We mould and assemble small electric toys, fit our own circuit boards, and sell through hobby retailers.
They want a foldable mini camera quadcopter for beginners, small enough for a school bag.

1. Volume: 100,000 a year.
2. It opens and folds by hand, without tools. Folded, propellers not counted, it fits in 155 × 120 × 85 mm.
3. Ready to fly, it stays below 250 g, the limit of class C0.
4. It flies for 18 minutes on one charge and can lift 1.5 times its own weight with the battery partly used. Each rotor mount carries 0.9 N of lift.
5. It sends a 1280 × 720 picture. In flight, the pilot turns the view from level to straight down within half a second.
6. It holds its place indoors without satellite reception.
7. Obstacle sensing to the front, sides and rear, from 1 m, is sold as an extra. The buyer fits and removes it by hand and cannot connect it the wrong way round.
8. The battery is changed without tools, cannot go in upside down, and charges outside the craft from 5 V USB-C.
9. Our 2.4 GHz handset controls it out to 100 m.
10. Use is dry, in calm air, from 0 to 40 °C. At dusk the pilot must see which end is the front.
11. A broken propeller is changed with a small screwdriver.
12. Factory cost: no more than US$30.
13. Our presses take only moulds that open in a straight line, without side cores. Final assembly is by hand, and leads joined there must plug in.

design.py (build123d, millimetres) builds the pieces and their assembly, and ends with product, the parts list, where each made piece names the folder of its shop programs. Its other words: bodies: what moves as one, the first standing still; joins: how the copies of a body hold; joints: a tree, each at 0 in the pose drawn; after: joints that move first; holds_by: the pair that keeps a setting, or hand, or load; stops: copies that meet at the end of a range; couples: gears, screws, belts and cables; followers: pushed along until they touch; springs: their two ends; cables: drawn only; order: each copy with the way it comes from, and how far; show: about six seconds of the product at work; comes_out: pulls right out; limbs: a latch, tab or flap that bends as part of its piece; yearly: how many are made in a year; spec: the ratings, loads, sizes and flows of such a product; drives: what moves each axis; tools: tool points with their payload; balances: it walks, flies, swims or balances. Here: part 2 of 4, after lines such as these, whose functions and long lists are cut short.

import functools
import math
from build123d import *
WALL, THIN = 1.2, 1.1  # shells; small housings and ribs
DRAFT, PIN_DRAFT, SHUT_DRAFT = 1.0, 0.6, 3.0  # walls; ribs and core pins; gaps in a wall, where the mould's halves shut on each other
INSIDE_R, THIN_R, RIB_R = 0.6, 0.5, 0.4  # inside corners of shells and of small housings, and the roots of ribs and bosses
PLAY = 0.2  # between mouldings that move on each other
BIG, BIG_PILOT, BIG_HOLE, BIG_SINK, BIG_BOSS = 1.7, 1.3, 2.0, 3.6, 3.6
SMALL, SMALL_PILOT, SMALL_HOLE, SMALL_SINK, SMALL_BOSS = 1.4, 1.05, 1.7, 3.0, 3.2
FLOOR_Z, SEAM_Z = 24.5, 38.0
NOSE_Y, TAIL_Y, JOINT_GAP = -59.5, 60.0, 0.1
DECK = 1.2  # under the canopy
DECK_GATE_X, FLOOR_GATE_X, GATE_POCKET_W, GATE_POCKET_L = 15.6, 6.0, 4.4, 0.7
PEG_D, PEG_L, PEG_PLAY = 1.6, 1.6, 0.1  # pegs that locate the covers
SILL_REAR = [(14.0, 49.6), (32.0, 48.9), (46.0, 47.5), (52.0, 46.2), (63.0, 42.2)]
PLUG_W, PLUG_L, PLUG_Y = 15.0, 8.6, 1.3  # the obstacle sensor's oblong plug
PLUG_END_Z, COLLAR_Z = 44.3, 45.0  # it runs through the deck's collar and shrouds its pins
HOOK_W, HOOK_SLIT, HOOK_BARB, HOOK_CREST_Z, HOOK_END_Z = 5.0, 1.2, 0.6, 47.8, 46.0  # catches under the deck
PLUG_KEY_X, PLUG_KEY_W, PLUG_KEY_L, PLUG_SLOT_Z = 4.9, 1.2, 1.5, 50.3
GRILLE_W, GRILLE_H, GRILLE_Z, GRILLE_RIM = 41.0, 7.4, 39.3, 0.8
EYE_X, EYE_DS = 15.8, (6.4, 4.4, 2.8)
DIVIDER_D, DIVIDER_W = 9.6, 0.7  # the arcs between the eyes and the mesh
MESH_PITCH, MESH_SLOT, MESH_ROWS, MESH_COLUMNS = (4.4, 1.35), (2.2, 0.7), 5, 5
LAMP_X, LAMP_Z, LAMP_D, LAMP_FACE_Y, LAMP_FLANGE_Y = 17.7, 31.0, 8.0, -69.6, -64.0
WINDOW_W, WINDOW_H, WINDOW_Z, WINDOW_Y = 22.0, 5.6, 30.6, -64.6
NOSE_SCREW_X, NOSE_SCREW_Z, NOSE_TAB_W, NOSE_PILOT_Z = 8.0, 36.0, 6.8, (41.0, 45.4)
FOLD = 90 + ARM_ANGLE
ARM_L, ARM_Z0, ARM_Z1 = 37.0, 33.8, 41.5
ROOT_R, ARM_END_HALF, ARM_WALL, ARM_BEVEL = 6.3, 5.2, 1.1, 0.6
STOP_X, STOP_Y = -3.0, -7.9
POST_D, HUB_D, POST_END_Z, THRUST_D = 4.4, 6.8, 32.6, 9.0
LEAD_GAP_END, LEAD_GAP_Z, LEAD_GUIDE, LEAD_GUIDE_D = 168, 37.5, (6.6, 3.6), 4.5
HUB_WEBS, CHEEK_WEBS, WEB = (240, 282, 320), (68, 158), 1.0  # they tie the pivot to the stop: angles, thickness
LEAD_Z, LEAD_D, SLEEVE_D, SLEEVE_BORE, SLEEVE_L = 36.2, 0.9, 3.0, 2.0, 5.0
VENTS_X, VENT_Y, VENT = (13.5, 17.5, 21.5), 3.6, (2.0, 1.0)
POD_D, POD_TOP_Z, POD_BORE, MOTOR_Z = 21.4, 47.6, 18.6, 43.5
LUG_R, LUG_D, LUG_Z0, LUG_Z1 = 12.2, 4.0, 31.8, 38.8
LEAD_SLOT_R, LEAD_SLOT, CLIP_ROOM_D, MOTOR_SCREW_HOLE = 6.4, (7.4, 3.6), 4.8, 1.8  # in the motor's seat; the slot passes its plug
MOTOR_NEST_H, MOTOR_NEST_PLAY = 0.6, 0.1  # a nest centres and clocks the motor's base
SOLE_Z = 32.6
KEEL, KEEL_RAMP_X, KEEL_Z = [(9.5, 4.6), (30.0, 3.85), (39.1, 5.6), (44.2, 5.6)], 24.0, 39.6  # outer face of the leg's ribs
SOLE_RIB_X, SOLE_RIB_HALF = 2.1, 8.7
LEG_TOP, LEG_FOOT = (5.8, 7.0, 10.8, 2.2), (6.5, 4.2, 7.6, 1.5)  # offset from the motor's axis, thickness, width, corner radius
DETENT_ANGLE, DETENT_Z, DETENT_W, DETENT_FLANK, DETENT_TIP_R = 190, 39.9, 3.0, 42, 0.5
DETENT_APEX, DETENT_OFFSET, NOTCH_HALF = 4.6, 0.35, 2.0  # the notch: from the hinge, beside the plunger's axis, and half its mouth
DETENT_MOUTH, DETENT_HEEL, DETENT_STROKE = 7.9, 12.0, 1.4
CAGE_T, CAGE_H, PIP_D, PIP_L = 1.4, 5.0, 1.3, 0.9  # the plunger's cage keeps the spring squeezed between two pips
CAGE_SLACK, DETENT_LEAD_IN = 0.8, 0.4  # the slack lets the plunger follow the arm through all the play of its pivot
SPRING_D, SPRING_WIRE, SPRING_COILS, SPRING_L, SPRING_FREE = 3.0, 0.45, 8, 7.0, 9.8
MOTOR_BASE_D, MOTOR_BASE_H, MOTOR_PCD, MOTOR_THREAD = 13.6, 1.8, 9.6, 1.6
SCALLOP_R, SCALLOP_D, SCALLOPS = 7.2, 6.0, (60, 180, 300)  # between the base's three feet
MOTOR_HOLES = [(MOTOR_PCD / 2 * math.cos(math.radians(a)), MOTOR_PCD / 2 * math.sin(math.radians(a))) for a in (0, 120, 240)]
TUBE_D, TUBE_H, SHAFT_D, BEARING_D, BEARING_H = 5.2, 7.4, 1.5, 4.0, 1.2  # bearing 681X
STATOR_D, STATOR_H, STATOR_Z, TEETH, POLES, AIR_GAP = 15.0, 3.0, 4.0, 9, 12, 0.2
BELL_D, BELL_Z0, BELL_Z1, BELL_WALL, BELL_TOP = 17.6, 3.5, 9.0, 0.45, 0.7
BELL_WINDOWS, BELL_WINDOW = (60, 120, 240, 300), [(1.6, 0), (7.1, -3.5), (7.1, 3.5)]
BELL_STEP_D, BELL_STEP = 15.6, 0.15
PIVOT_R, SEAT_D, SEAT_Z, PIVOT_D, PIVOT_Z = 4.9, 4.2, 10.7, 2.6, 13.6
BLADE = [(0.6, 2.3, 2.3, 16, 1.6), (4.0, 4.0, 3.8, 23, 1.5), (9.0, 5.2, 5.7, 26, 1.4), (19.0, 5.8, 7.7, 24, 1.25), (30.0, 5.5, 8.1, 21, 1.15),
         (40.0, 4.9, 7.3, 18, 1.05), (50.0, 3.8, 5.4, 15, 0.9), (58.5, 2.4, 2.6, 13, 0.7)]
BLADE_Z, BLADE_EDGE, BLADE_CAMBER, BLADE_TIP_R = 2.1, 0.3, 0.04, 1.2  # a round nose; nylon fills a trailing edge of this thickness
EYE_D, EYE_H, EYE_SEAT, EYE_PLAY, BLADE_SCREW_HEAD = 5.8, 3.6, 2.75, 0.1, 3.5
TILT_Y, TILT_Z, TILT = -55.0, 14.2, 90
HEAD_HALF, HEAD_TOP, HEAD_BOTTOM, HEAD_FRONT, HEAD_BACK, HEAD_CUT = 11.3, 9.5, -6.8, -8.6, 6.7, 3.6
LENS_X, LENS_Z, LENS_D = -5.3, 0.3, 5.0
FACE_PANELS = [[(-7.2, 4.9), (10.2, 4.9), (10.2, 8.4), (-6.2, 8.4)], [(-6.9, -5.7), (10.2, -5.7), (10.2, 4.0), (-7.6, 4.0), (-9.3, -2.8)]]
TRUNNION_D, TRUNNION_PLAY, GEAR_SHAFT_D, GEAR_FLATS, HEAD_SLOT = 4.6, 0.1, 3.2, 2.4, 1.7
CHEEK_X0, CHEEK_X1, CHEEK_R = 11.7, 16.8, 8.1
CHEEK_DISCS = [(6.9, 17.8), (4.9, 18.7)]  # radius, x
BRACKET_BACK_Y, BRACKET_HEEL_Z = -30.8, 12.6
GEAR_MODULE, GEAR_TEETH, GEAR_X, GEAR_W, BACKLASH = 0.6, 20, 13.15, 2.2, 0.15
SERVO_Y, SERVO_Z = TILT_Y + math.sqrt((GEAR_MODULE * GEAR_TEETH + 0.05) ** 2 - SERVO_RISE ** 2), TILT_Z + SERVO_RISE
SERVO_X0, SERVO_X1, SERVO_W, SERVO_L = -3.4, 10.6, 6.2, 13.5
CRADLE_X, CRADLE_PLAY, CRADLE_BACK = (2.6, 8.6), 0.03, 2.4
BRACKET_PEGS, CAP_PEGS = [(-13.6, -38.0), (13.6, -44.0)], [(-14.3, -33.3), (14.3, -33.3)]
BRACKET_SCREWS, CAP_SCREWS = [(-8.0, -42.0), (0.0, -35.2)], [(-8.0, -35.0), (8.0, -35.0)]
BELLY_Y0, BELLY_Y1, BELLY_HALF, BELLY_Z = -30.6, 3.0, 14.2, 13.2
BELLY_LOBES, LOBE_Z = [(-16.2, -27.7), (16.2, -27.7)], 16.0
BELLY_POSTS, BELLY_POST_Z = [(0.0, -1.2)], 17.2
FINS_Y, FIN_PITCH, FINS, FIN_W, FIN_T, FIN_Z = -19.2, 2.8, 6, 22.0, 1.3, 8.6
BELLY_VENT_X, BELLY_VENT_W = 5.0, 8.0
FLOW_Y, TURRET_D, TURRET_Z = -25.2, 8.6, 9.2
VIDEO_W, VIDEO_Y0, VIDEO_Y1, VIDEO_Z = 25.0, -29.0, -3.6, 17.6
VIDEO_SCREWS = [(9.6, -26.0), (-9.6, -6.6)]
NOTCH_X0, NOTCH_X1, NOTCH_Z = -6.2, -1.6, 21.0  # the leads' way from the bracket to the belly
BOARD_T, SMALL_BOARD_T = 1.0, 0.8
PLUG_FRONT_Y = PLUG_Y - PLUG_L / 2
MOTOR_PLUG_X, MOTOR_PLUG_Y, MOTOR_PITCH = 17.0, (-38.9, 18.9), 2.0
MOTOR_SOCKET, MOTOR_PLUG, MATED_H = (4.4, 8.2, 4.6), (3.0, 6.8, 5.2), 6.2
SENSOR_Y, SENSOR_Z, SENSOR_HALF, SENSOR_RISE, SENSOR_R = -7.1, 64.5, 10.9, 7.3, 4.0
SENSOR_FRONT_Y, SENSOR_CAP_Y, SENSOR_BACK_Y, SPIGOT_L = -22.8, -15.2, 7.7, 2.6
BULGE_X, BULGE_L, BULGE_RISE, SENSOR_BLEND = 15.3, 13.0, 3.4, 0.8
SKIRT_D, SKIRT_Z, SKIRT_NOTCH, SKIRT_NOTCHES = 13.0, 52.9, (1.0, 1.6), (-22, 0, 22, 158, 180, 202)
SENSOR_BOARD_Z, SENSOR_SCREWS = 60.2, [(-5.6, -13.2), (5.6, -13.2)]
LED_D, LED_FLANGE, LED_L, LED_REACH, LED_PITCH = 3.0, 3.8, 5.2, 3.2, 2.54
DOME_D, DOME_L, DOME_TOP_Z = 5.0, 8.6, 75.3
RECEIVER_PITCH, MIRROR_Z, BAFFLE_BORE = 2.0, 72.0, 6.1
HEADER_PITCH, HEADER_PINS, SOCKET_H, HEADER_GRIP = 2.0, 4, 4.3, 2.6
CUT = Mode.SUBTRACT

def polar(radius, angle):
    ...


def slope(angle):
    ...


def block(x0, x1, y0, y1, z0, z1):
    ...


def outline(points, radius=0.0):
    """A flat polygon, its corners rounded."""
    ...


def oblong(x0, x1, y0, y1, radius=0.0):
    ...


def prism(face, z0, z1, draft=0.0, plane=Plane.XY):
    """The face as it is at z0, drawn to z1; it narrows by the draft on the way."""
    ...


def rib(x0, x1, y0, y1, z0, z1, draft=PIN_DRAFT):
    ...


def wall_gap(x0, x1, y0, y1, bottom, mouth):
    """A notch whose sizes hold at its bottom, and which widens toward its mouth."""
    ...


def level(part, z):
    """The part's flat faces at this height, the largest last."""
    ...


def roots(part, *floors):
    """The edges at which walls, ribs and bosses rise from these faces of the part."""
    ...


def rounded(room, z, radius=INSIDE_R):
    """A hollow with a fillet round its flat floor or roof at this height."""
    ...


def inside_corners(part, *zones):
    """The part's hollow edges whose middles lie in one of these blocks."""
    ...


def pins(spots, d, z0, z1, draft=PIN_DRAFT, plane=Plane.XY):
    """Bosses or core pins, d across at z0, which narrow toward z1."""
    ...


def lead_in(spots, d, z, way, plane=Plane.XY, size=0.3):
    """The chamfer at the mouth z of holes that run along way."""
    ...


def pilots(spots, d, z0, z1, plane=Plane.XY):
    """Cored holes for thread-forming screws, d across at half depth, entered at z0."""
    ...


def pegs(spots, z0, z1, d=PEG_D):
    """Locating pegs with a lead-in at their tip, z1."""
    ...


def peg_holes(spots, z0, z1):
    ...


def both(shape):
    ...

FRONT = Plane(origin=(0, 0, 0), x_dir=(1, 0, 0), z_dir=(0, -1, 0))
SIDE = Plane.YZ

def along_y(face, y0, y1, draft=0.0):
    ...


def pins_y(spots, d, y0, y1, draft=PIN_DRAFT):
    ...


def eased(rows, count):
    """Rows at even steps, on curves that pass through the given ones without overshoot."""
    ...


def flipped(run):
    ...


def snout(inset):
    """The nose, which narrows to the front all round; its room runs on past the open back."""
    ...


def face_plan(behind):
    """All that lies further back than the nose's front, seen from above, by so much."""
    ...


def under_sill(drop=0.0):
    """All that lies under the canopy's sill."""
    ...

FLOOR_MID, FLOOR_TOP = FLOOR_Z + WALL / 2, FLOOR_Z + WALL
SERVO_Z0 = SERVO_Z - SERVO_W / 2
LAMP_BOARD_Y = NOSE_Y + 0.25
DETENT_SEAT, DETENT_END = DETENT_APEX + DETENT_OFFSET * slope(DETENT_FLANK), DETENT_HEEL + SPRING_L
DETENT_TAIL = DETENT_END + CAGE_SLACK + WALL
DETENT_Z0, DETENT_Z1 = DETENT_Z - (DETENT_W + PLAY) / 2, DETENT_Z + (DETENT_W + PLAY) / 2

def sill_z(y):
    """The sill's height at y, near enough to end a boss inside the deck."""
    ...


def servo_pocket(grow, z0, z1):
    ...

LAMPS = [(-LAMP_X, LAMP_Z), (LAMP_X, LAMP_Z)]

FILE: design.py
NOSE_SCREWS = [(-NOSE_SCREW_X, NOSE_SCREW_Z), (NOSE_SCREW_X, NOSE_SCREW_Z)]


def nose_room(inset):
    return snout(inset) & under_sill(DECK * inset / WALL) & face_plan(inset + 0.9)


def window_plan(grow=0.0, radius=1.0):
    return oblong(-WINDOW_W / 2 - grow, WINDOW_W / 2 + grow, WINDOW_Z - WINDOW_H / 2 - grow, WINDOW_Z + WINDOW_H / 2 + grow, radius + grow)


def lid_key(grow=0.0):
    """A rib under the nose lid, and its slot in the nose."""
    return block(-0.6 - grow, 0.6 + grow, NOSE_Y - 5 - grow, NOSE_Y + 1, 44.9 - 10 * grow, 52)


def gate_pockets():
    """In the nose's rim, before the gates of the hull's halves."""
    half, spots = GATE_POCKET_W / 2, ((DECK_GATE_X, sill_z(NOSE_Y) - DECK / 2), (FLOOR_GATE_X, FLOOR_MID))
    return [along_y(oblong(x - half, x + half, z - WALL, z + WALL), NOSE_Y - GATE_POCKET_L, NOSE_Y + 0.1, -SHUT_DRAFT) for x, z in spots]


def make_nose():
    """The face: a grille between two eyes, two lamp bosses and the status window's recess."""
    with BuildSketch() as grille:
        with Locations((0, GRILLE_Z)):
            SlotOverall(GRILLE_W, GRILLE_H)
    with BuildSketch() as rim:
        with Locations((0, GRILLE_Z)):
            SlotOverall(GRILLE_W + 2 * GRILLE_RIM, GRILLE_H + 2 * GRILLE_RIM)
    with BuildSketch() as eyes:
        with Locations((-EYE_X, GRILLE_Z + 0.2), (EYE_X, GRILLE_Z + 0.2)):
            for d, mode in zip(EYE_DS, (Mode.ADD, CUT, Mode.ADD)):
                Circle(d / 2, mode=mode)
    with BuildSketch() as dividers:
        with Locations((-EYE_X, GRILLE_Z), (EYE_X, GRILLE_Z)):
            Circle(DIVIDER_D / 2)
            Circle(DIVIDER_D / 2 - DIVIDER_W, mode=CUT)
        with Locations((0, GRILLE_Z)):
            Rectangle(2 * EYE_X, GRILLE_H + GRILLE_RIM, mode=Mode.INTERSECT)
    with BuildSketch() as mesh:
        for row in range(-(MESH_ROWS // 2), MESH_ROWS // 2 + 1):
            with Locations((0, GRILLE_Z + row * MESH_PITCH[1])), GridLocations(MESH_PITCH[0], 0, MESH_COLUMNS - row % 2, 1):
                SlotOverall(*MESH_SLOT)
    with BuildPart() as nose:
        add(snout(0) & under_sill())
        add(along_y(rim.face(), -75, -64) & face_plan(-0.25))
        add(pins_y(LAMPS, LAMP_D + 0.4, NOSE_Y - 2.4, LAMP_FACE_Y, 1.5))
        room = nose_room(WALL).solid()
        add(room.fillet(INSIDE_R, room.faces().sort_by(Axis.Z)[-1].edges().sort_by(Axis.Y)[:-1]), mode=CUT)
        add(along_y(grille.face(), -75, -64) - face_plan(0.7), mode=CUT)
        add([(along_y(face, -75, -64) & face_plan(0.1)) - face_plan(1.0) for face in eyes.faces() + dividers.faces()])
        add([along_y(face, -75, -64) - face_plan(1.1) for face in mesh.faces()], mode=CUT)
        # Lamps: a reflector cone in front, the LED's seat behind
        add(pins_y(LAMPS, LED_FLANGE + 2.2, LAMP_FACE_Y + 1, LAMP_FLANGE_Y - 1))
        add(pins_y(LAMPS, LAMP_D - 2, LAMP_FACE_Y, LAMP_FACE_Y + 1.6, 43), mode=CUT)
        add(pins_y(LAMPS, LED_D + 0.15, NOSE_Y - 3, LAMP_FACE_Y), mode=CUT)
        add(pins_y(LAMPS, LED_FLANGE + 0.5, NOSE_Y, LAMP_FLANGE_Y - 1), mode=CUT)
        # The status window's recess
        add(along_y(window_plan(THIN + 0.1), -71, WINDOW_Y + THIN, PIN_DRAFT) & snout(WALL / 2))
        fillet(inside_corners(nose.part, block(-1, 1, -70, WINDOW_Y + THIN + 0.1, WINDOW_Z - WINDOW_H, WINDOW_Z + WINDOW_H)), RIB_R)
        add([along_y(window_plan(0.2), -73, WINDOW_Y, DRAFT), along_y(oblong(-6, 6, WINDOW_Z - 1.5, WINDOW_Z + 1.5, 1), -70, -62)], mode=CUT)
        # Bosses for the lamp board and the frame's tabs
        add(pins_y(NOSE_SCREWS, BIG_BOSS + 0.2, -69.5, LAMP_BOARD_Y - SMALL_BOARD_T))
        add(pilots(NOSE_SCREWS, BIG_PILOT, SMALL_BOARD_T - LAMP_BOARD_Y, 67, FRONT), mode=CUT)
        add(lid_key(0.1), mode=CUT)
        # Two pilots enter the frame beside its tabs and under its deck
        x, past = NOSE_SCREW_X + NOSE_TAB_W / 2 + 0.1, NOSE_Y + 1.6
        pilot = oblong(x, x + THIN, *NOSE_PILOT_Z)
        web = along_y(oblong(x, x + THIN, NOSE_PILOT_Z[0], 50), past, -70, -PIN_DRAFT) & face_plan(1.6) & under_sill(DECK / 2)
        add(both(web - block(0, 30, NOSE_Y, 0, 30, 60)))
        fillet(inside_corners(nose.part, *both(block(x - 0.5, x + THIN + 0.5, -66, NOSE_Y - 1, NOSE_PILOT_Z[0] + 1, NOSE_PILOT_Z[1]))), RIB_R)
        add(both(along_y(pilot, past, NOSE_Y, -PIN_DRAFT)) + both(along_y(pilot, past, past + 0.8, 20)))
        add(gate_pockets(), mode=CUT)
    return nose.part


def make_nose_lid():
    """The white top of the nose."""
    with BuildPart() as lid:
        add(snout(0) - under_sill())
        add(snout(WALL), mode=CUT)
        add(lid_key() & snout(WALL / 2))
        add(block(-30, 30, NOSE_Y - JOINT_GAP, 0, 30, 60), mode=CUT)
    return lid.part


def make_status_window():
    with BuildPart() as window:
        add(prism(Pos(0, -WINDOW_Z) * window_plan(), 0, THIN, DRAFT))
    return window.part


def belly_plan(inset):
    return oblong(-BELLY_HALF + inset, BELLY_HALF - inset, BELLY_Y0 + inset, BELLY_Y1 - inset, 2.4 - inset)


def belly_vents():
    """Two slots between each pair of fins."""
    half, wide = BELLY_VENT_W / 2, FIN_PITCH - FIN_T - 0.3
    spots = [(s * BELLY_VENT_X, FINS_Y + (k + 0.5) * FIN_PITCH) for k in range(FINS - 1) for s in (-1, 1)]
    return [block(x - half, x + half, y - wide / 2, y + wide / 2, BELLY_Z - 1, BELLY_Z + THIN + 0.01) for x, y in spots]


def belly_notch():
    """For the leads of the camera and the servo."""
    return wall_gap(NOTCH_X0, NOTCH_X1, BELLY_Y0 - 3, BELLY_Y0 + 2, NOTCH_Z - 1.5, FLOOR_Z + 0.5)


def make_belly_cover():
    """Holds the video board; the flow camera looks down through its turret, and air passes between its fins."""
    with BuildPart() as cover:
        add(prism(belly_plan(0), FLOOR_Z, BELLY_Z, 1.5))
        chamfer(cover.edges().group_by(Axis.Z)[0], 0.5)
        add(pins([(0, FLOW_Y)], TURRET_D, BELLY_Z + 0.7, TURRET_Z, 3) + pins(BELLY_LOBES, BIG_SINK + 2.2, FLOOR_Z, LOBE_Z))
        add(prism(belly_plan(THIN), FLOOR_Z, BELLY_Z + THIN, 1.5), mode=CUT)
        add(pins([(0, FLOW_Y)], TURRET_D - 2 * THIN + 0.05, BELLY_Z + THIN, TURRET_Z + THIN, 3), mode=CUT)
        add(pins([(0, FLOW_Y)], 4.4, TURRET_Z, TURRET_Z + THIN, 25) + belly_vents() + [belly_notch()], mode=CUT)
        add([
            rib(-FIN_W / 2, FIN_W / 2, y - FIN_T / 2, y + FIN_T / 2, BELLY_Z + 0.3, FIN_Z, 1.5)
            for y in (FINS_Y + k * FIN_PITCH for k in range(FINS))
        ])
        add(pins(BELLY_LOBES, BIG_SINK + 0.1, LOBE_Z, FLOOR_Z - WALL) + pins(BELLY_LOBES, BIG_HOLE, FLOOR_Z - WALL, FLOOR_Z, 0), mode=CUT)
        # The rear screw's tower, and bosses for the video board
        add([rib(x - 2.2, x + 2.2, y, BELLY_Y1 - 0.7, BELLY_Z + 0.6, BELLY_POST_Z - 0.1) for x, y in BELLY_POSTS])
        add(pins(BELLY_POSTS, BIG_SINK + 2.3, BELLY_Z + 0.6, BELLY_POST_Z) + pins(VIDEO_SCREWS, SMALL_BOSS, BELLY_Z + 0.6, VIDEO_Z))
        fillet(roots(cover.part, *level(cover.part, BELLY_Z + THIN)), THIN_R)
        add(pins(BELLY_POSTS, BIG_SINK, BELLY_Z, BELLY_POST_Z - WALL, 0), mode=CUT)
        add(pins(BELLY_POSTS, BIG_HOLE, BELLY_Z, BELLY_POST_Z, 0), mode=CUT)
        add(pilots(VIDEO_SCREWS, SMALL_PILOT, VIDEO_Z, BELLY_Z + 0.7), mode=CUT)
    return cover.part


# Arms: x runs from the hinge to the motor, and arm A folds to +y

def beam_plan(inset):
    """The root and the beam, which ends inside the pod."""
    root, end = ROOT_R - inset, ARM_END_HALF - inset
    sides = Wire.make_polygon([(0, -root), (ARM_L - 8 + inset, -end), (ARM_L - 8 + inset, end), (0, root)], close=False)
    return Face(Wire([Edge.make_three_point_arc((0, root), (-root, 0), (0, -root)), *sides.edges()]))


def lead_gap():
    """The opening in the root's wall for the motor leads."""
    x, inner, reach, angles = LEAD_GUIDE[0], HUB_D / 2 + 0.8, ROOT_R + 3, (90, 130, LEAD_GAP_END)
    plan = [(x, inner), (x, reach), *(polar(reach, a) for a in angles), *(polar(inner, a) for a in reversed(angles))]
    return prism(outline(plan), LEAD_GAP_Z, ARM_Z0, -SHUT_DRAFT)


def motor_nest():
    """It flares, and leads the motor's three feet in."""
    top = MOTOR_Z + MOTOR_NEST_H
    feet = pins(POD, MOTOR_BASE_D + 2 * MOTOR_NEST_PLAY, MOTOR_Z, top, -20)[0]
    return feet.cut(*pins([(ARM_L + x, y) for x, y in (polar(SCALLOP_R, a) for a in SCALLOPS)], SCALLOP_D - 2 * MOTOR_NEST_PLAY, MOTOR_Z, top, 20))


def wedge(apex, beside, half, end):
    """The plunger's nose, or a notch for it."""
    shoulder_x = apex + half * slope(DETENT_FLANK)
    return outline([(apex, beside), (shoulder_x, beside - half), (end, beside - half), (end, beside + half), (shoulder_x, beside + half)])


def detent_notches():
    """Open and folded; each lies a little short of the plunger."""
    return [
        Rot(0, 0, angle) * prism(wedge(DETENT_APEX, side * DETENT_OFFSET, NOTCH_HALF, ROOT_R + 3), DETENT_Z0, ARM_Z1 + 1, -PIN_DRAFT)
        for angle, side in ((DETENT_ANGLE, 1), (DETENT_ANGLE - FOLD, -1))
    ]


POD = [(ARM_L, 0)]
LUG = [(ARM_L + LUG_R, 0)]

def make_arm_a():
    """A channel, open below, from the hub to the motor's pod."""
    floor = MOTOR_Z - WALL
    with BuildPart() as arm:
        add(prism(beam_plan(0), ARM_Z0, ARM_Z1, DRAFT))
        chamfer(arm.edges().group_by(Axis.Z)[-1].filter_by(GeomType.LINE).sort_by(SortBy.LENGTH)[-2:], ARM_BEVEL, 0.4)
        add(prism(outline([(STOP_X, -4.8), (STOP_X, STOP_Y), (STOP_X + 1.3, STOP_Y), (STOP_X + 4.2, -5.8)]), ARM_Z0, ARM_Z1 - 0.1, PIN_DRAFT))
        add(pins(POD, POD_D, ARM_Z0, POD_TOP_Z, DRAFT))
        chamfer(arm.edges().group_by(Axis.Z)[-1], 0.4)
        add(pins(LUG, LUG_D, ARM_Z0, LUG_Z1) + [rib(ARM_L + 10, ARM_L + LUG_R, -1.4, 1.4, ARM_Z0, LUG_Z1 - 0.2)])
        add(prism(beam_plan(ARM_WALL), ARM_Z0, ARM_Z1 - ARM_WALL, DRAFT), mode=CUT)
        add(pins(POD, POD_D - 2 * WALL, ARM_Z0, floor, DRAFT), mode=CUT)
        add(pins(POD, POD_BORE + 0.1, POD_TOP_Z, MOTOR_Z + MOTOR_NEST_H) + [motor_nest()], mode=CUT)
        # The hub, its webs to the stop and behind the detent's notches, and the leads' opening and guide
        add(lead_gap(), mode=CUT)
        add(pins([(0, 0)], HUB_D, ARM_Z1 - 0.5, ARM_Z0) + pins([LEAD_GUIDE], LEAD_GUIDE_D + 0.1, ARM_Z1 - 0.6, ARM_Z0 + THIN + 0.1))
        webs = [(angle, WEB / 2, ARM_Z0 + THIN + 0.1) for angle in HUB_WEBS]
        webs += [(angle, NOTCH_HALF + 0.4, LEAD_GAP_Z - 0.1) for angle in (DETENT_ANGLE + 3, DETENT_ANGLE - FOLD - 4)]
        within = prism(beam_plan(ARM_WALL / 2), ARM_Z0, ARM_Z1, DRAFT)
        add([(Rot(0, 0, angle) * rib(0, 10, -half, half, ARM_Z1 - 0.5, z)) & within for angle, half, z in webs])
        fillet(roots(arm.part, *(level(arm.part, z)[-1] for z in (ARM_Z1 - ARM_WALL, floor))), INSIDE_R)
        fillet(level(arm.part, MOTOR_Z + MOTOR_NEST_H)[-1].outer_wire().edges(), INSIDE_R)
        add(detent_notches() + pins([LEAD_GUIDE], LEAD_GUIDE_D - 2 * THIN, ARM_Z0 + THIN, ARM_Z1 - ARM_WALL - 0.1), mode=CUT)
        add(pins([(0, 0)], POST_D + 0.35, ARM_Z1, ARM_Z0) + lead_in([(0, 0)], POST_D + 0.35, ARM_Z1, -1), mode=CUT)
        with BuildSketch(Plane.XY.offset(ARM_Z1)):
            with Locations(*((x, s * (VENT_Y - 0.03 * (x - VENTS_X[0]))) for x in VENTS_X for s in (-1, 1))):
                SlotOverall(*VENT)
        extrude(amount=-ARM_WALL - INSIDE_R, mode=CUT)
        # The motor's seat: screw holes, room for the shaft's clip, and the leads' slot
        with BuildSketch(Plane((ARM_L, 0, floor))):
            Circle(CLIP_ROOM_D / 2)
            with Locations(*MOTOR_HOLES):
                Circle(MOTOR_SCREW_HOLE / 2)
            with Locations((-LEAD_SLOT_R, 0)):
                RectangleRounded(*LEAD_SLOT, 0.6, rotation=90)
        extrude(amount=WALL + MOTOR_NEST_H, mode=CUT)
        add(pilots(LUG, SMALL_PILOT, ARM_Z0, LUG_Z1 - 0.95), mode=CUT)
    return arm.part


def make_arm_b():
    with BuildPart() as arm:
        add(make_arm_a())
        mirror(about=Plane.XZ, mode=Mode.REPLACE)
    return arm.part


def leg_body(inset, top):
    """The leg, from its foot up to top."""
    wires = []
    for z in (inset, top):
        x, thick, wide, corner = (a + (b - a) * z / SOLE_Z for a, b in zip(LEG_FOOT, LEG_TOP))
        wires.append((Pos(ARM_L + x, 0, z) * oblong(
            -thick / 2 + inset, thick / 2 - inset, -wide / 2 + inset, wide / 2 - inset, corner - inset,
        )).outer_wire())
    return Solid.make_loft(wires, ruled=True)


def make_leg():
    """Closes the arm and its pod from below, and carries the hollow leg."""
    with BuildPart() as leg:
        add(leg_body(0, SOLE_Z + 0.5))
        fillet(leg.edges().group_by(Axis.Z)[0], 0.6)
        add(pins(POD, POD_D - 0.2, ARM_Z0, SOLE_Z, 12) + pins(LUG, LUG_D, ARM_Z0, LUG_Z0))
        add(rib(ARM_L + 8.8, ARM_L + LUG_R, -1.7, 1.7, ARM_Z0, LUG_Z0 + 0.1))
        # The tongue lies in the arm's channel, and its eye round the hub, on the lower cheek.
        # Two keels and a cross rib take a knock on the foot to the hub and the pod's rim
        add(prism(beam_plan(ARM_WALL + 0.1), ARM_Z0, ARM_Z0 + THIN, DRAFT))
        start, tongue_z = KEEL[0][0], ARM_Z0 + THIN
        ramp = along_y(outline([(start, 30), (60, 30), (60, KEEL_Z), (KEEL_RAMP_X, KEEL_Z), (start, tongue_z - 0.1)]), -10, 10)
        keel_rib = prism(outline(KEEL + [(x, y - THIN) for x, y in reversed(KEEL)]), ARM_Z0, KEEL_Z + 1, PIN_DRAFT) & ramp
        add([keel_rib, keel_rib.mirror(Plane.XZ)])
        add(rib(ARM_L + SOLE_RIB_X - 0.1, ARM_L + SOLE_RIB_X + THIN, -SOLE_RIB_HALF, SOLE_RIB_HALF, ARM_Z0, KEEL_Z))
        cross = ARM_L + SOLE_RIB_X
        fillet(inside_corners(leg.part, block(cross - 1, cross + 2, -7, 7, tongue_z, KEEL_Z - 1)), INSIDE_R)
        fillet(inside_corners(leg.part, block(KEEL[1][0] + 1, cross, -4.4, 4.4, ARM_Z0 - 0.1, ARM_Z0 + 0.1)), RIB_R)
        fillet(inside_corners(leg.part, block(start + 1, KEEL_RAMP_X, -3.6, 3.6, tongue_z - 0.1, tongue_z + 0.1)), RIB_R)
        add(leg_body(THIN, ARM_Z0 + 0.5), mode=CUT)
        add(pins([(0, 0)], HUB_D + 0.1, ARM_Z0, ARM_Z0 + THIN, 0), mode=CUT)
        add(pins(LUG, SMALL_HOLE, LUG_Z0, ARM_Z0, 0), mode=CUT)
    return leg.part


def make_detent_plunger():
    """It slides along x, the hinge at x = 0. The spring is snapped into its cage on the bench, and stays there when the hull is open."""
    window = DETENT_END + CAGE_SLACK
    with BuildPart() as plunger:
        with BuildSketch() as plan:
            add(wedge(DETENT_SEAT, 0, DETENT_W / 2, DETENT_HEEL))
            fillet(plan.vertices().sort_by(Axis.X)[0], DETENT_TIP_R)
        extrude(amount=DETENT_W / 2, both=True)
        chamfer(plunger.edges().group_by(Axis.Z)[0].sort_by(Axis.X)[:3], DETENT_LEAD_IN)
        with BuildSketch(Plane.XZ):
            add(oblong(DETENT_HEEL - WALL, DETENT_TAIL, -CAGE_H / 2, CAGE_H / 2, 0.4))
            add(oblong(DETENT_HEEL, window, -(SPRING_D + PLAY) / 2, (SPRING_D + PLAY) / 2), mode=CUT)
        extrude(amount=CAGE_T / 2, both=True)
        add(pins([(0, 0)], PIP_D, DETENT_HEEL, DETENT_HEEL + PIP_L, 10, SIDE) + pins([(0, 0)], PIP_D, window, window - PIP_L, 10, SIDE))
    return plunger.part


def make_tube(d, bore, length):
    with BuildPart() as tube:
        with BuildSketch():
            Circle(d / 2)
            Circle(bore / 2, mode=CUT)
        extrude(amount=length)
    return tube.part


def make_detent_spring():
    """As fitted."""
    return make_tube(SPRING_D, SPRING_D - 2 * SPRING_WIRE, SPRING_L)


def make_lead_sleeve():
    """Bought."""
    return make_tube(SLEEVE_D, SLEEVE_BORE, SLEEVE_L)


def blade_lines(reach, lead, trail, pitch, thick):
    """Bezier points (y, z) of a section's mean line, from the leading edge, and of its upper and lower face: an aerofoil."""
    chord, steep = lead + trail, 1 / math.cos(math.radians(pitch))
    mean = [(y := -lead + chord * k / 3, BLADE_Z - y * slope(pitch) + hump * chord * BLADE_CAMBER) for k, hump in enumerate((-0.5, 1.0, 0.6, -0.5))]
    nose, tail = ([a + share * (b - a) for a, b in zip(*ends)] for share, ends in ((0.06, mean[:2]), (0.35, mean[2:])))
    halves = (BLADE_EDGE / 2, thick * 0.55, thick * 0.58, thick * 0.46, BLADE_EDGE / 2)
    return mean, *([(y, z + side * half * steep) for (y, z), half in zip([mean[0], nose, mean[1], tail, mean[3]], halves)] for side in (1, -1))


def make_blade_a():
    """Turns clockwise, seen from above."""
    wires = []
    for row in eased(BLADE, 16):
        upper, lower = ([Vector(row[0], y, z) for y, z in face] for face in blade_lines(*row)[1:])
        wires.append(Wire([
            Edge.make_bezier(*upper), Edge.make_line(upper[-1], lower[-1]), Edge.make_bezier(*lower[::-1]), Edge.make_line(lower[0], upper[0]),
        ]))
    with BuildPart() as blade:
        add(Solid.make_loft(wires))
        reach, lead, trail, *_ = BLADE[-1]
        tip = [(reach - 12, -lead - 7), (reach - 0.05, 0.3 - lead), (reach - 0.05, trail - 0.3), (reach - 12, trail + 9)]
        add(prism(outline([*tip, (-9, 12), (-9, -12)], BLADE_TIP_R), -5, 10), mode=Mode.INTERSECT)
        Cylinder(EYE_D / 2, EYE_H, align=(Align.CENTER, Align.CENTER, Align.MIN))
        with Locations((0, 0, EYE_H)):
            CounterBoreHole(PIVOT_D / 2 + EYE_PLAY, BLADE_SCREW_HEAD / 2 + EYE_PLAY, EYE_H - EYE_SEAT)
    return blade.part


def make_blade_b():
    with BuildPart() as blade:
        add(make_blade_a())
        mirror(about=Plane.XZ, mode=Mode.REPLACE)
    return blade.part


# The bought motor

def make_motor_base():
    with BuildPart() as base:
        Cylinder(MOTOR_BASE_D / 2, MOTOR_BASE_H, align=(Align.CENTER, Align.CENTER, Align.MIN))
        Cylinder(TUBE_D / 2, TUBE_H, align=(Align.CENTER, Align.CENTER, Align.MIN))
        with BuildSketch():
            with PolarLocations(SCALLOP_R, len(SCALLOPS), SCALLOPS[0]):
                Circle(SCALLOP_D / 2)
            with Locations(*MOTOR_HOLES):
                Circle(MOTOR_THREAD / 2)
        extrude(amount=MOTOR_BASE_H, mode=CUT)
        add(pins([(0, 0)], BEARING_D - 0.8, 0, TUBE_H, 0), mode=CUT)
        add(pins([(0, 0)], BEARING_D, 0, BEARING_H, 0), mode=CUT)
        add(pins([(0, 0)], BEARING_D, TUBE_H - BEARING_H, TUBE_H, 0), mode=CUT)
    return base.part


def make_motor_bearing():
    with BuildPart() as bearing:
        Cylinder(BEARING_D / 2, BEARING_H, align=(Align.CENTER, Align.CENTER, Align.MIN))
        Hole(SHAFT_D / 2 + 0.01)
        with BuildSketch(Plane.XY, Plane.XY.offset(BEARING_H)):
            Circle(BEARING_D / 2 - 0.35)
            Circle(SHAFT_D / 2 + 0.35, mode=CUT)
        extrude(amount=0.1, both=True, mode=CUT)
    return bearing.part


def make_motor_stator():
    with BuildPart() as stator:
        with BuildSketch(Plane.XY.offset(STATOR_Z)):
            Circle(STATOR_D / 2)
            Circle(STATOR_D / 2 - 0.6, mode=CUT)
            with PolarLocations(STATOR_D / 2, TEETH, 180 / TEETH):
                Rectangle(2, 1.1, mode=CUT)
            with PolarLocations(5.1, TEETH):
                Rectangle(4, 1.2)
            Circle(3.5)
            Circle(TUBE_D / 2, mode=CUT)
        extrude(amount=STATOR_H)
    return stator.part


def make_motor_winding():
    """Nine coils, joined by their star ring."""
    with BuildPart() as coil:
        add(prism(oblong(-1.25, 1.25, STATOR_Z - 0.8, STATOR_Z + STATOR_H + 0.8, 0.9), 3.7, 6.6, -7, SIDE))
        add(block(3, 8, -0.62, 0.62, STATOR_Z - 0.02, STATOR_Z + STATOR_H + 0.02), mode=CUT)
    with BuildPart() as winding:
        with PolarLocations(0, TEETH):
            add(coil.part)
        with Locations((0, 0, STATOR_Z - 0.9)):
            Torus(4.4, 0.45)
    return winding.part


def make_motor_magnets():
    with BuildPart() as magnets:
        with BuildSketch(Plane.XY.offset(STATOR_Z - 0.3)):
            Circle(BELL_D / 2 - BELL_WALL)
            Circle(STATOR_D / 2 + AIR_GAP, mode=CUT)
            with PolarLocations(STATOR_D / 2 + AIR_GAP, POLES):
                Rectangle(0.9, 0.5, mode=CUT)
        extrude(amount=STATOR_H + 0.6)
    return magnets.part


PIVOTS = [(-PIVOT_R, 0), (PIVOT_R, 0)]
MOTOR_POLES = (-MOTOR_PITCH, 0, MOTOR_PITCH)


def make_motor_bell():
    """With its shaft, four pear-shaped windows and the two blade posts."""
    with BuildPart() as bell:
        add(pins([(0, 0)], BELL_D, BELL_Z0, BELL_Z1, 0))
        fillet(bell.edges().group_by(Axis.Z)[-1], 0.5)
        add(pins([(0, 0)], BELL_D - 2 * BELL_WALL, BELL_Z0, BELL_Z1 - BELL_TOP, 0), mode=CUT)
        with BuildSketch(Plane.XY.offset(BELL_Z1)):
            for angle in BELL_WINDOWS:
                add(Rot(0, 0, angle) * outline(BELL_WINDOW, 1.3))
        extrude(amount=-BELL_TOP, mode=CUT)
        add(pins([(0, 0)], BELL_D + 1, BELL_Z1 - BELL_STEP, BELL_Z1, 0)[0] - pins([(0, 0)], BELL_STEP_D, BELL_Z0, BELL_Z1, 0)[0], mode=CUT)
        add(pins(PIVOTS, SEAT_D, BELL_Z1, SEAT_Z, 0) + pins(PIVOTS, PIVOT_D, SEAT_Z, PIVOT_Z, 0))
        add(pins(PIVOTS, MOTOR_THREAD, BELL_Z1, PIVOT_Z, 0), mode=CUT)
        add(pins([(0, 0)], SHAFT_D, -0.9, BELL_Z1 + 0.2, 0) + pins([(0, 0)], 2.2, TUBE_H + 0.05, BELL_Z1 - BELL_TOP, 0))
        add(pins([(0, 0)], SHAFT_D + 0.5, -0.4, -0.05, 0)[0] - pins([(0, 0)], 1.2, -1, 0, 0)[0], mode=CUT)
    return bell.part


def make_motor_clip():
    with BuildPart() as clip:
        with BuildSketch(Plane.XY.offset(-0.38)):
            Circle(1.5)
            Circle(0.6, mode=CUT)
            Rectangle(2, 0.9, align=(Align.MIN, Align.CENTER), mode=CUT)
        extrude(amount=0.3)
    return clip.part


def make_motor_socket():
    """Bought: it hangs under the main board, whose underside is z = 0; a slot in one wall keys the plug."""
    (wide, long, high), (plug_w, plug_l, plug_h) = MOTOR_SOCKET, MOTOR_PLUG
    with BuildPart() as socket:
        Box(wide, long, high, align=(Align.CENTER, Align.CENTER, Align.MAX))
        add(block(-plug_w / 2, plug_w / 2, -plug_l / 2, plug_l / 2, -high, plug_h - MATED_H), mode=CUT)
        add(block(0, wide, -1, 1, -high, plug_h - MATED_H), mode=CUT)
        add([block(-0.25, 0.25, y - 0.25, y + 0.25, -high + 0.8, BOARD_T + 0.6) for y in MOTOR_POLES])
    return socket.part


def make_motor_plug():
    """Bought, and crimped to the motor's three leads."""
    wide, long, high = MOTOR_PLUG
    with BuildPart() as plug:
        add(block(-wide / 2, wide / 2, -long / 2, long / 2, -MATED_H, high - MATED_H))
        add(block(0, wide / 2 + 0.3, -0.9, 0.9, -MATED_H, high - MATED_H))
        add([block(-0.25, 0.25, y - 0.25, y + 0.25, 1 - MATED_H, 0) for y in MOTOR_POLES], mode=CUT)
    return plug.part


def make_screw(d, length, head, high):
    """Cross-recessed and blunt; its head bears on z = 0."""
    with BuildPart() as screw:
        with BuildSketch(Plane.XZ):
            Polygon(
                (0, -length), (d / 2 - 0.25, -length), (d / 2, 0.25 - length), (d / 2, 0), (head / 2, 0),
                (head / 2, high * 0.6), (head * 0.36, high), (0, high), align=None,
            )
        revolve(axis=Axis.Z)
        with BuildSketch(Plane.XY.offset(high)):
            Rectangle(head * 0.55, 0.45)
            Rectangle(0.45, head * 0.55)
        extrude(amount=-high * 0.6, mode=CUT)
    return screw.part


# Camera: the head is drawn about its axis

def head_plan(inset, top=HEAD_TOP, bottom=HEAD_BOTTOM):
    half, top, bottom = HEAD_HALF - inset, top - inset, bottom + inset
    cut = HEAD_CUT * (top - bottom) / (HEAD_TOP - HEAD_BOTTOM)
    return outline([(half, bottom), (half, top), (-half, top), (-half, bottom + cut * 0.8), (-half + cut, bottom)], min(2.0 - inset * 0.8, cut * 0.8))


def head_back(inset):
    """Round behind the axis, so that it clears the bracket as it tilts."""
    wires, arc = [], [polar(1, angle) for angle in (4, 20, 36, 52, 68)]
    for high, deep in arc:
        fall, y = high / arc[0][0], (HEAD_BACK - inset) * (deep - arc[0][1]) / (arc[-1][1] - arc[0][1])
        plan = head_plan(inset + y * slope(1.5), (HEAD_TOP - inset) * fall + inset, (HEAD_BOTTOM + inset) * fall - inset)
        wires.append((FRONT.offset(-y) * plan).outer_wire())
    return Solid.make_loft(wires)


def flatted(x0, x1, grow=0.0):
    """The shaft with two flats that carries a gear."""
    return pins([(0, 0)], GEAR_SHAFT_D + grow, x0, x1, 0, SIDE)[0] & block(x0, x1, -(GEAR_FLATS + grow) / 2, (GEAR_FLATS + grow) / 2, -5, 5)


def head_slot():
    """The lead is laid into this slot from the front, and leaves along the axis through the right trunnion."""
    return along_y(oblong(-GEAR_X - 1, 1.8 - HEAD_HALF, -HEAD_SLOT / 2, HEAD_SLOT / 2), HEAD_SLOT / 2, HEAD_FRONT - 1, -PIN_DRAFT)


def make_camera_housing():
    with BuildPart() as housing:
        add([along_y(head_plan(0), 0, HEAD_FRONT, PIN_DRAFT), head_back(0)])
        add(pins([(0, 0)], TRUNNION_D, -GEAR_X - 0.5, GEAR_X, 0, SIDE) + [flatted(GEAR_X, GEAR_X + GEAR_W)])
        add([along_y(head_plan(WALL), 0, HEAD_FRONT, -PIN_DRAFT), head_back(WALL), head_slot()], mode=CUT)
    return housing.part


def make_camera_face():
    """Closes the housing and holds the camera module's barrel."""
    with BuildPart() as face:
        add(along_y(head_plan(0.1), HEAD_FRONT, HEAD_FRONT - WALL, 3))
        add(along_y(head_plan(WALL), HEAD_FRONT, HEAD_FRONT + WALL))
        add(along_y(head_plan(WALL + 1.0), HEAD_FRONT + WALL, HEAD_FRONT), mode=CUT)
        # A tongue closes the lead's slot
        add(along_y(oblong(0.2 - HEAD_HALF, WALL + 0.2 - HEAD_HALF, -HEAD_SLOT / 2, HEAD_SLOT / 2), HEAD_FRONT, -TRUNNION_D / 2, PIN_DRAFT))
        add([along_y(outline(panel, 0.8), HEAD_FRONT - WALL, HEAD_FRONT - WALL + 0.2) for panel in FACE_PANELS], mode=CUT)
        add(pins_y([(LENS_X, LENS_Z)], LENS_D + 0.1, HEAD_FRONT + 1, HEAD_FRONT - 2, 0), mode=CUT)
    return face.part


def make_camera_module():
    """Bought: sensor, holder and lens barrel, which looks along +z from the holder's face."""
    with BuildPart() as module:
        add([block(-3.2, 3.2, -3.2, 3.2, -3.0, 0), block(-3.5, 3.5, -3.5, 3.5, -3.6, -3.0)])
        add(pins([(0, 0)], LENS_D, 0, 1.1, 0))
        add(pins([(0, 0)], LENS_D - 1, 1.1, 0.6, 45), mode=CUT)
    return module.part


def make_lens():
    """The module's front element."""
    with BuildPart() as lens:
        with BuildSketch(Plane.XZ):
            with BuildLine():
                Polyline((0, 1.05), (0, 0.6), (1.45, 0.6))
                ThreePointArc((1.45, 0.6), (0.76, 0.93), (0, 1.05))
            make_face()
        revolve(axis=Axis.Z)
    return lens.part


def make_flow_camera():
    """Bought: it stands on the video board at z = 0 and looks along +z."""
    with BuildPart() as module:
        add(block(-3.2, 3.2, -3.2, 3.2, 0, 2.8))
        add(pins([(0, 0)], LENS_D, 2.8, VIDEO_Z - TURRET_Z - THIN - 0.3, 0))
    return module.part


def make_tilt_gear():
    """Involute, 20 degrees; one sits on the servo and one on the camera."""
    pitch = GEAR_MODULE * GEAR_TEETH / 2
    base, root, tip = pitch * math.cos(math.radians(20)), pitch - 1.25 * GEAR_MODULE, pitch + GEAR_MODULE
    involute = lambda r: math.degrees(math.tan(a := math.acos(base / r)) - a)
    half = lambda r: 90 / GEAR_TEETH - math.degrees(BACKLASH / 4 / pitch) + involute(pitch) - involute(r)
    flank = [polar(r, -half(r)) for r in (base, pitch, tip)]
    other = [(x, -y) for x, y in reversed(flank)]
    foot = [polar(root - 0.2, s * half(base)) for s in (1, -1)]
    tooth = Face(Wire([
        Edge.make_three_point_arc(*flank), Edge.make_line(flank[-1], other[0]), Edge.make_three_point_arc(*other),
        *Wire.make_polygon([other[-1], *foot, flank[0]], close=False).edges(),
    ]))
    with BuildPart() as gear:
        with BuildSketch(SIDE):
            Circle(root)
            with PolarLocations(0, GEAR_TEETH):
                add(tooth)
        extrude(amount=GEAR_W)
        add(flatted(-1, GEAR_W + 1, -0.04), mode=CUT)
    return gear.part


def make_servo_case():
    """Bought, about its output's axis."""
    with BuildPart() as case:
        add(prism(oblong(-SERVO_W / 2, SERVO_W / 2, -SERVO_W / 2, SERVO_L - SERVO_W / 2, 0.6), SERVO_X0, SERVO_X1, plane=SIDE))
        add(pins([(0, 0)], SERVO_W - 0.6, SERVO_X1, SERVO_X1 + 0.9, 0, SIDE))
        add(pins([(0, 0)], TRUNNION_D - 0.5, SERVO_X1 - 2, SERVO_X1 + 1, 0, SIDE), mode=CUT)
    return case.part


def make_servo_output():
    with BuildPart() as output:
        add(pins([(0, 0)], TRUNNION_D - 0.6, SERVO_X1 - 1.95, GEAR_X, 0, SIDE) + [flatted(GEAR_X, GEAR_X + GEAR_W)])
    return output.part


def bracket_body(side, inset):
    """The bracket (1) or its cap (-1): two cheeks and the servo's box behind them, from a little past their seam."""
    back_y, past = BRACKET_BACK_Y - inset, TILT_Z - side * (1 + inset)
    front_y, box_y = TILT_Y - CHEEK_R + inset, TILT_Y + HEAD_BACK + 0.7 + inset
    plan = [
        (CHEEK_X0 + inset, front_y), (CHEEK_X1 - inset, front_y), (CHEEK_X1 - inset, back_y), (-CHEEK_X1 + inset, back_y),
        (-CHEEK_X1 + inset, front_y), (-CHEEK_X0 - inset, front_y), (-CHEEK_X0 - inset, box_y), (CHEEK_X0 + inset, box_y),
    ]
    if side > 0:
        body = prism(outline(plan), past, FLOOR_Z - inset, PIN_DRAFT)
    else:
        plan = [(x, y - 1 if y == front_y else y) for x, y in plan]
        radius, wheel = CHEEK_R - inset, lambda a: Vector(SERVO_Y, SERVO_Z) + Vector(*polar(CHEEK_R - inset, a))
        cheek = lambda a: Vector(TILT_Y, TILT_Z) + Vector(*polar(radius, a))
        heel = Vector(wheel(325).X + 0.4 * inset + 1.2, BRACKET_HEEL_Z + inset)
        rest = Wire.make_polygon(
            [wheel(325), heel, (back_y + 1, heel.Y + 0.2), (back_y + 1, past + 1), (front_y - 0.1, past + 1), cheek(180)], close=False,
        )
        profile = Face(Wire([
            Edge.make_three_point_arc(cheek(180), cheek(230), cheek(278)), Edge.make_line(cheek(278), wheel(278)),
            Edge.make_three_point_arc(wheel(278), wheel(300), wheel(325)), *rest.edges(),
        ]))
        body = prism(outline(plan), past, 0, PIN_DRAFT) & prism(profile, -20, 20, plane=SIDE)
    discs = []
    for r, x in CHEEK_DISCS:
        disc = pins([(TILT_Y, TILT_Z)], 2 * (r - inset), CHEEK_X1 - 1.8, x + 1, 0, SIDE)[0]
        discs += both(disc & rib(-x + inset, x - inset, -70, -40, past, TILT_Z + side * 9, DRAFT))
    return body.fuse(*discs)


def trunnion_seats():
    return pins([(TILT_Y, TILT_Z)], TRUNNION_D + TRUNNION_PLAY, -GEAR_X - 0.1, GEAR_X + 0.1, 0, SIDE)


def bracket_notch():
    """Open to the cap's seam: the leads are laid in here with their plugs on, and go on to the belly."""
    return wall_gap(NOTCH_X0, NOTCH_X1, BRACKET_BACK_Y - 1.5, BRACKET_BACK_Y + 1, NOTCH_Z + 1.5, TILT_Z - 0.5)


def cradle(z0, z1):
    """Two ribs, from their root at z0 to the seam at z1, and a slot with a lead-in in which they grip the servo."""
    half, way = SERVO_W / 2 + CRADLE_PLAY, math.copysign(1, z0 - z1)
    floor = SERVO_Z0 if way < 0 else z0 + 1
    side = [(half, floor), (half, z1 + 0.5 * way), (half + 0.25, z1), (half + 0.25, z1 - way)]
    slot = prism(Pos(SERVO_Y, 0) * outline(side + flipped(side)), -20, 20, plane=SIDE)
    return [rib(x - 0.6, x + 0.6, SERVO_Y - half - 0.8, SERVO_Y + half + CRADLE_BACK, z0, z1) - slot for x in CRADLE_X]


FLUTES = [(s * (CHEEK_X0 + CHEEK_X1) / 2, TILT_Y - CHEEK_R) for s in (-1, 1)]


def make_camera_bracket():
    """Upper half of the two cheeks and the servo's box."""
    with BuildPart() as bracket:
        add(bracket_body(1, 0) & block(-30, 30, -80, 0, TILT_Z, FLOOR_Z))
        add(rounded(bracket_body(1, THIN), FLOOR_Z - THIN, THIN_R) - pins(FLUTES, 4.4, FLOOR_Z, TILT_Z + 4.6, 3), mode=CUT)
        add(pins(FLUTES, 2.6, FLOOR_Z, TILT_Z + 5.6, 3) + trunnion_seats() + [bracket_notch()], mode=CUT)
        # The servo passes through the roof and is gripped by ribs; pegs, screw holes and the cap's bosses
        add(servo_pocket(0.15, FLOOR_Z, FLOOR_Z - THIN - THIN_R - 0.1), mode=CUT)
        add(cradle(FLOOR_Z - THIN + 0.2, TILT_Z) + pegs(BRACKET_PEGS, FLOOR_Z - 0.3, FLOOR_TOP))
        add(pins(CAP_PEGS, PEG_D + 2 * THIN, FLOOR_Z - 0.5, TILT_Z))
        add(peg_holes(CAP_PEGS, TILT_Z, TILT_Z + 2.5) + pins(CAP_PEGS, PEG_D + PEG_PLAY, TILT_Z + 2.5, FLOOR_Z - THIN), mode=CUT)
        add(pins(BRACKET_SCREWS, BIG_HOLE, FLOOR_Z - THIN, FLOOR_Z, 0), mode=CUT)
        add(pins(CAP_SCREWS, SMALL_BOSS + 0.2, FLOOR_Z - 0.5, TILT_Z + 1.2))
        add(pilots(CAP_SCREWS, SMALL_PILOT, TILT_Z + WALL, TILT_Z + 8.5), mode=CUT)
    return bracket.part


def make_bracket_cap():
    """Lower half: it closes the trunnions' seats and carries the servo."""
    with BuildPart() as cap:
        add(bracket_body(-1, 0) & block(-30, 30, -80, 0, 0, TILT_Z))
        add([bracket_body(-1, THIN), *trunnion_seats()], mode=CUT)
        cheeks = both(block(CHEEK_X0 + 1, CHEEK_X1 - 1, -70, SERVO_Y + CHEEK_R, 0, TILT_Z - 1))
        fillet(inside_corners(cap.part, *cheeks, block(-1, 1, TILT_Y, BRACKET_BACK_Y, 0, TILT_Z - 1)), THIN_R)
        # The servo's cradle, pegs and screw towers
        add([one & bracket_body(-1, THIN / 2) for one in cradle(6, TILT_Z)])
        add(pegs(CAP_PEGS, BRACKET_HEEL_Z + THIN / 2, TILT_Z + PEG_L))
        add([
            tower - (block(-30, 30, -50, 0, 0, TILT_Z - 0.6) - bracket_body(-1, THIN / 2))
            for tower in pins(CAP_SCREWS, SMALL_SINK + 2, 9, TILT_Z + 1.2)
        ])
        add(pins(CAP_SCREWS, SMALL_SINK + 0.1, 9, TILT_Z) + pins(CAP_SCREWS, SMALL_HOLE, TILT_Z, TILT_Z + 2, 0), mode=CUT)
    return cap.part


# Obstacle sensor

def sensor_plan(inset):
    """The housing's section, which leans in from the seam both ways."""
    half, rise = SENSOR_HALF - inset, SENSOR_RISE - inset
    lean = rise * slope(1.5)
    corners = [(half, 0), (half - lean, rise), (lean - half, rise), (-half, 0), (lean - half, -rise), (half - lean, -rise)]
    face = outline([(x, z + SENSOR_Z) for x, z in corners])
    return face.fillet_2d(SENSOR_R - inset, [v for v in face.vertices() if abs(v.Y - SENSOR_Z) > 1])


def sensor_body(side, inset):
    """The hood (1) or the base (-1), with its side bulges and the spigot for the cap."""
    back_wall = Pos(0, SENSOR_BACK_Y - inset, SENSOR_Z) * Rot(side * 1.5, 0, 0) * block(-20, 20, 0, 10, -20, 20)
    body = along_y(sensor_plan(inset), SENSOR_CAP_Y + inset, SENSOR_BACK_Y + 2) - back_wall
    if not inset:
        body = body.fillet(SENSOR_BLEND, body.faces().sort_by(Axis.Y)[-1].edges())
    spigot = along_y(sensor_plan(inset * 1.1 + 0.95), SENSOR_CAP_Y - SPIGOT_L - inset, SENSOR_CAP_Y + 3)
    x, y = BULGE_X - inset, BULGE_L / 2 - inset
    plan = outline([(x, 0.8 - y), (x, y - 0.8), (9, y + 0.3), (-9, y + 0.3), (-x, y - 0.8), (-x, 0.8 - y), (-9, -y - 0.3), (9, -y - 0.3)])
    plan = plan.fillet_2d(3.2 - inset, [v for v in plan.vertices() if abs(v.X) > 10])
    bulges = prism(Pos(0, SENSOR_Y) * plan, SENSOR_Z - side * (0.5 + inset), SENSOR_Z + side * (BULGE_RISE - inset * 1.1), 3)
    if not inset:
        bulges = bulges.fillet(SENSOR_BLEND, bulges.faces().sort_by(Axis.Z, reverse=side < 0)[-1].edges())
    return body.fuse(spigot, bulges)


def sensor_eyes():
    """Ports of the side and rear emitters, on the seam."""
    return pins([(SENSOR_Y, SENSOR_Z)], LED_D + 0.3, -20, 20, 0, SIDE) + pins_y([(0, SENSOR_Z)], LED_D + 0.3, 0, 12, 0)


def sensor_half(side):
    with BuildPart() as half:
        add(sensor_body(side, 0))
        add(both(pins([(SENSOR_Y, SENSOR_Z)], 5.2, BULGE_X - 0.8, BULGE_X + 0.4, 0, SIDE)[0]))
        split(bisect_by=Plane.XY.offset(SENSOR_Z), keep=Keep.TOP if side > 0 else Keep.BOTTOM)
        add(sensor_body(side, THIN), mode=CUT)
        add(sensor_eyes(), mode=CUT)
    return half.part


def make_sensor_hood():
    with BuildPart() as hood:
        add(sensor_half(1))
        add(pins([(0, SENSOR_Y)], DOME_D + 0.3, SENSOR_Z + 4, SENSOR_Z + 10, 0), mode=CUT)
        # A tube down to the board screens the receiver from the emitters; screw bosses
        mouth, ceiling = SENSOR_BOARD_Z + SMALL_BOARD_T + 0.1, SENSOR_Z + SENSOR_RISE - THIN
        add(pins([(0, SENSOR_Y)], BAFFLE_BORE + 2 * THIN + 0.2, ceiling, mouth))
        add(pins([(0, SENSOR_Y)], BAFFLE_BORE + 0.2, mouth, ceiling), mode=CUT)
        add(pins(SENSOR_SCREWS, SMALL_BOSS + 0.2, SENSOR_Z + SENSOR_RISE - 0.5, SENSOR_BOARD_Z + SMALL_BOARD_T))
        add(pilots(SENSOR_SCREWS, SMALL_PILOT, SENSOR_BOARD_Z + SMALL_BOARD_T, SENSOR_Z + 4.5), mode=CUT)
    return hood.part

def plug_plan(inset):
    return oblong(-PLUG_W / 2 + inset, PLUG_W / 2 - inset, PLUG_Y - PLUG_L / 2 + inset, PLUG_Y + PLUG_L / 2 - inset, max(1 - inset, 0.3))


def plug_room():
    return prism(plug_plan(THIN + 0.05), PLUG_END_Z - 0.1, SENSOR_Z - 5, PIN_DRAFT)


def plug_slots():
    """For the collar's keys; they widen toward the plug's end, and so lead the keys in."""
    half = PLUG_KEY_W / 2 + PLAY
    return both(wall_gap(PLUG_KEY_X - half, PLUG_KEY_X + half, PLUG_Y, PLUG_Y + PLUG_L, PLUG_SLOT_Z, PLUG_END_Z - 0.1))


def hook_window():
    """In the floor, over the hook's barb."""
    half = HOOK_W / 2 + 0.3
    return rib(-half, half, PLUG_FRONT_Y - 2.2, PLUG_FRONT_Y + 0.15, SENSOR_Z - SENSOR_RISE + THIN + 0.1, SENSOR_Z - SENSOR_RISE - 0.1)


def plug_hook():
    top, deck, lean = SENSOR_Z - SENSOR_RISE + THIN, SILL_REAR[0][1] - DECK, slope(PIN_DRAFT)
    face = lambda z: PLUG_FRONT_Y + 0.15 - (top + 0.1 - z) * lean
    crest = PLUG_FRONT_Y - 0.1 - HOOK_BARB
    profile = outline([
        (face(top), top), (face(deck), deck), (crest, HOOK_CREST_Z), (crest + 0.01, HOOK_CREST_Z - 0.4), (face(HOOK_END_Z) + 0.2, HOOK_END_Z),
        (face(HOOK_END_Z) + THIN, HOOK_END_Z), (face(top) + THIN, top),
    ])
    return prism(profile, -HOOK_W, HOOK_W, plane=SIDE) & rib(-HOOK_W / 2, HOOK_W / 2, -9, 9, top, HOOK_END_Z, SHUT_DRAFT)


def make_sensor_base():
    """With the notched round stem and the square plug, which is guided for 5 mm before its pins meet their socket."""
    floor = SENSOR_Z - SENSOR_RISE
    with BuildPart() as base:
        add(sensor_half(-1))
        stem = pins([(0, SENSOR_Y)], SKIRT_D, floor + 0.5, SKIRT_Z, DRAFT)[0] - pins([(0, SENSOR_Y)], SKIRT_D - 2 * THIN, SKIRT_Z, floor, DRAFT)[0]
        notch = rib(4, 8, -SKIRT_NOTCH[0] / 2, SKIRT_NOTCH[0] / 2, SKIRT_Z, SKIRT_Z + SKIRT_NOTCH[1])
        notches = [Pos(0, SENSOR_Y) * Rot(0, 0, angle) * notch for angle in SKIRT_NOTCHES]
        add(stem.cut(*notches, block(-9, 9, PLUG_Y - PLUG_L / 2 + 0.5, 9, 50, 60)))
        add(prism(plug_plan(0), floor + 0.8, PLUG_END_Z, PIN_DRAFT))
        chamfer(base.edges().group_by(Axis.Z)[0], 0.4)
        add([plug_room(), *plug_slots(), hook_window()], mode=CUT)
        add(rib(-HOOK_W / 2 - HOOK_SLIT, HOOK_W / 2 + HOOK_SLIT, PLUG_FRONT_Y - 1, PLUG_Y, floor, PLUG_END_Z - 0.1, -PIN_DRAFT), mode=CUT)
        add([plug_hook(), block(-PLUG_W / 2 + 0.5, PLUG_W / 2 - 0.5, PLUG_FRONT_Y + 0.5, PLUG_Y - 1.4, floor, floor + THIN)])
        # Screw towers and ledges under the board
        add(pins(SENSOR_SCREWS, SMALL_SINK + 1.9, floor + 0.7, SENSOR_BOARD_Z))
        add(both(rib(5, 6.2, PLUG_Y + 3.4, SENSOR_BACK_Y - 0.5, floor + 0.6, SENSOR_BOARD_Z)))
        add(pins(SENSOR_SCREWS, SMALL_SINK, floor - 0.3, SENSOR_BOARD_Z - THIN, 0), mode=CUT)
        add(pins(SENSOR_SCREWS, SMALL_HOLE, floor, SENSOR_BOARD_Z, 0), mode=CUT)
    return base.part


def make_sensor_cap():
    with BuildPart() as cap:
        add(along_y(sensor_panel(-0.3), SENSOR_CAP_Y, SENSOR_FRONT_Y, DRAFT))
        chamfer(cap.edges().group_by(Axis.Y)[0], 0.3)
        add(along_y(sensor_panel(0.92), SENSOR_CAP_Y, SENSOR_FRONT_Y + WALL, PIN_DRAFT), mode=CUT)
        add(along_y(sensor_panel(0.9), SENSOR_FRONT_Y, SENSOR_FRONT_Y + 0.2), mode=CUT)
        add(pins_y([(0, SENSOR_Z)], 5.4, SENSOR_FRONT_Y + 0.5, SENSOR_FRONT_Y - 0.8, 5))
        add(pins_y([(0, SENSOR_Z)], LED_D + 0.3, SENSOR_FRONT_Y + 2, SENSOR_FRONT_Y - 1, 0), mode=CUT)
    return cap.part


def sensor_panel(inset):
    return oblong(-SENSOR_HALF + inset, SENSOR_HALF - inset, SENSOR_Z - SENSOR_RISE + inset, SENSOR_Z + SENSOR_RISE - inset, SENSOR_R - inset)


def make_led(d, length, legs, drop=0.0):
    """Bought: its flange on z = 0 and its dome up; the legs run back, and bend toward -y by drop."""
    with BuildPart() as led:
        add(pins([(0, 0)], d + 0.8, 0, 1, 0) + pins([(0, 0)], d, 1, length, 0))
        fillet(led.edges().group_by(Axis.Z)[-1], d / 2 - 0.05)
        for x in (-LED_PITCH / 2, LED_PITCH / 2):
            add(block(x - 0.25, x + 0.25, -0.25, 0.25, -legs - 0.25, 0))
            if drop:
                add(block(x - 0.25, x + 0.25, -drop, 0, -legs - 0.25, -legs + 0.25))
    return led.part


RECEIVER_PINS = [(k * RECEIVER_PITCH, SENSOR_Y) for k in (-1, 0, 1)]


def receiver_dome():
    flange = DOME_TOP_Z - DOME_L
    with BuildPart() as dome:
        add(pins([(0, SENSOR_Y)], DOME_D + 0.8, flange, flange + 1, 0) + pins([(0, SENSOR_Y)], DOME_D, flange + 1, DOME_TOP_Z, 0))
        fillet(dome.edges().group_by(Axis.Z)[-1], DOME_D / 2 - 0.05)
    return dome.part


def mirror_cone():
    return pins([(0, SENSOR_Y)], 0.2, MIRROR_Z, DOME_TOP_Z + 1, -45)


def make_receiver():
    """Bought: diode, amplifier, gain control and 38 kHz demodulator in a dome, on three legs."""
    with BuildPart() as receiver:
        add(receiver_dome())
        add([block(x - 0.25, x + 0.25, y - 0.25, y + 0.25, SENSOR_BOARD_Z - 0.7, DOME_TOP_Z - DOME_L) for x, y in RECEIVER_PINS])
        add(mirror_cone(), mode=CUT)
    return receiver.part


def make_receiver_mirror():
    """The dome's tip: its plated cone turns the echo from all sides down on the diode."""
    with BuildPart() as tip:
        add(receiver_dome())
        add(mirror_cone(), mode=Mode.INTERSECT)
    return tip.part


HEADER = [((k - (HEADER_PINS - 1) / 2) * HEADER_PITCH, 0) for k in range(HEADER_PINS)]
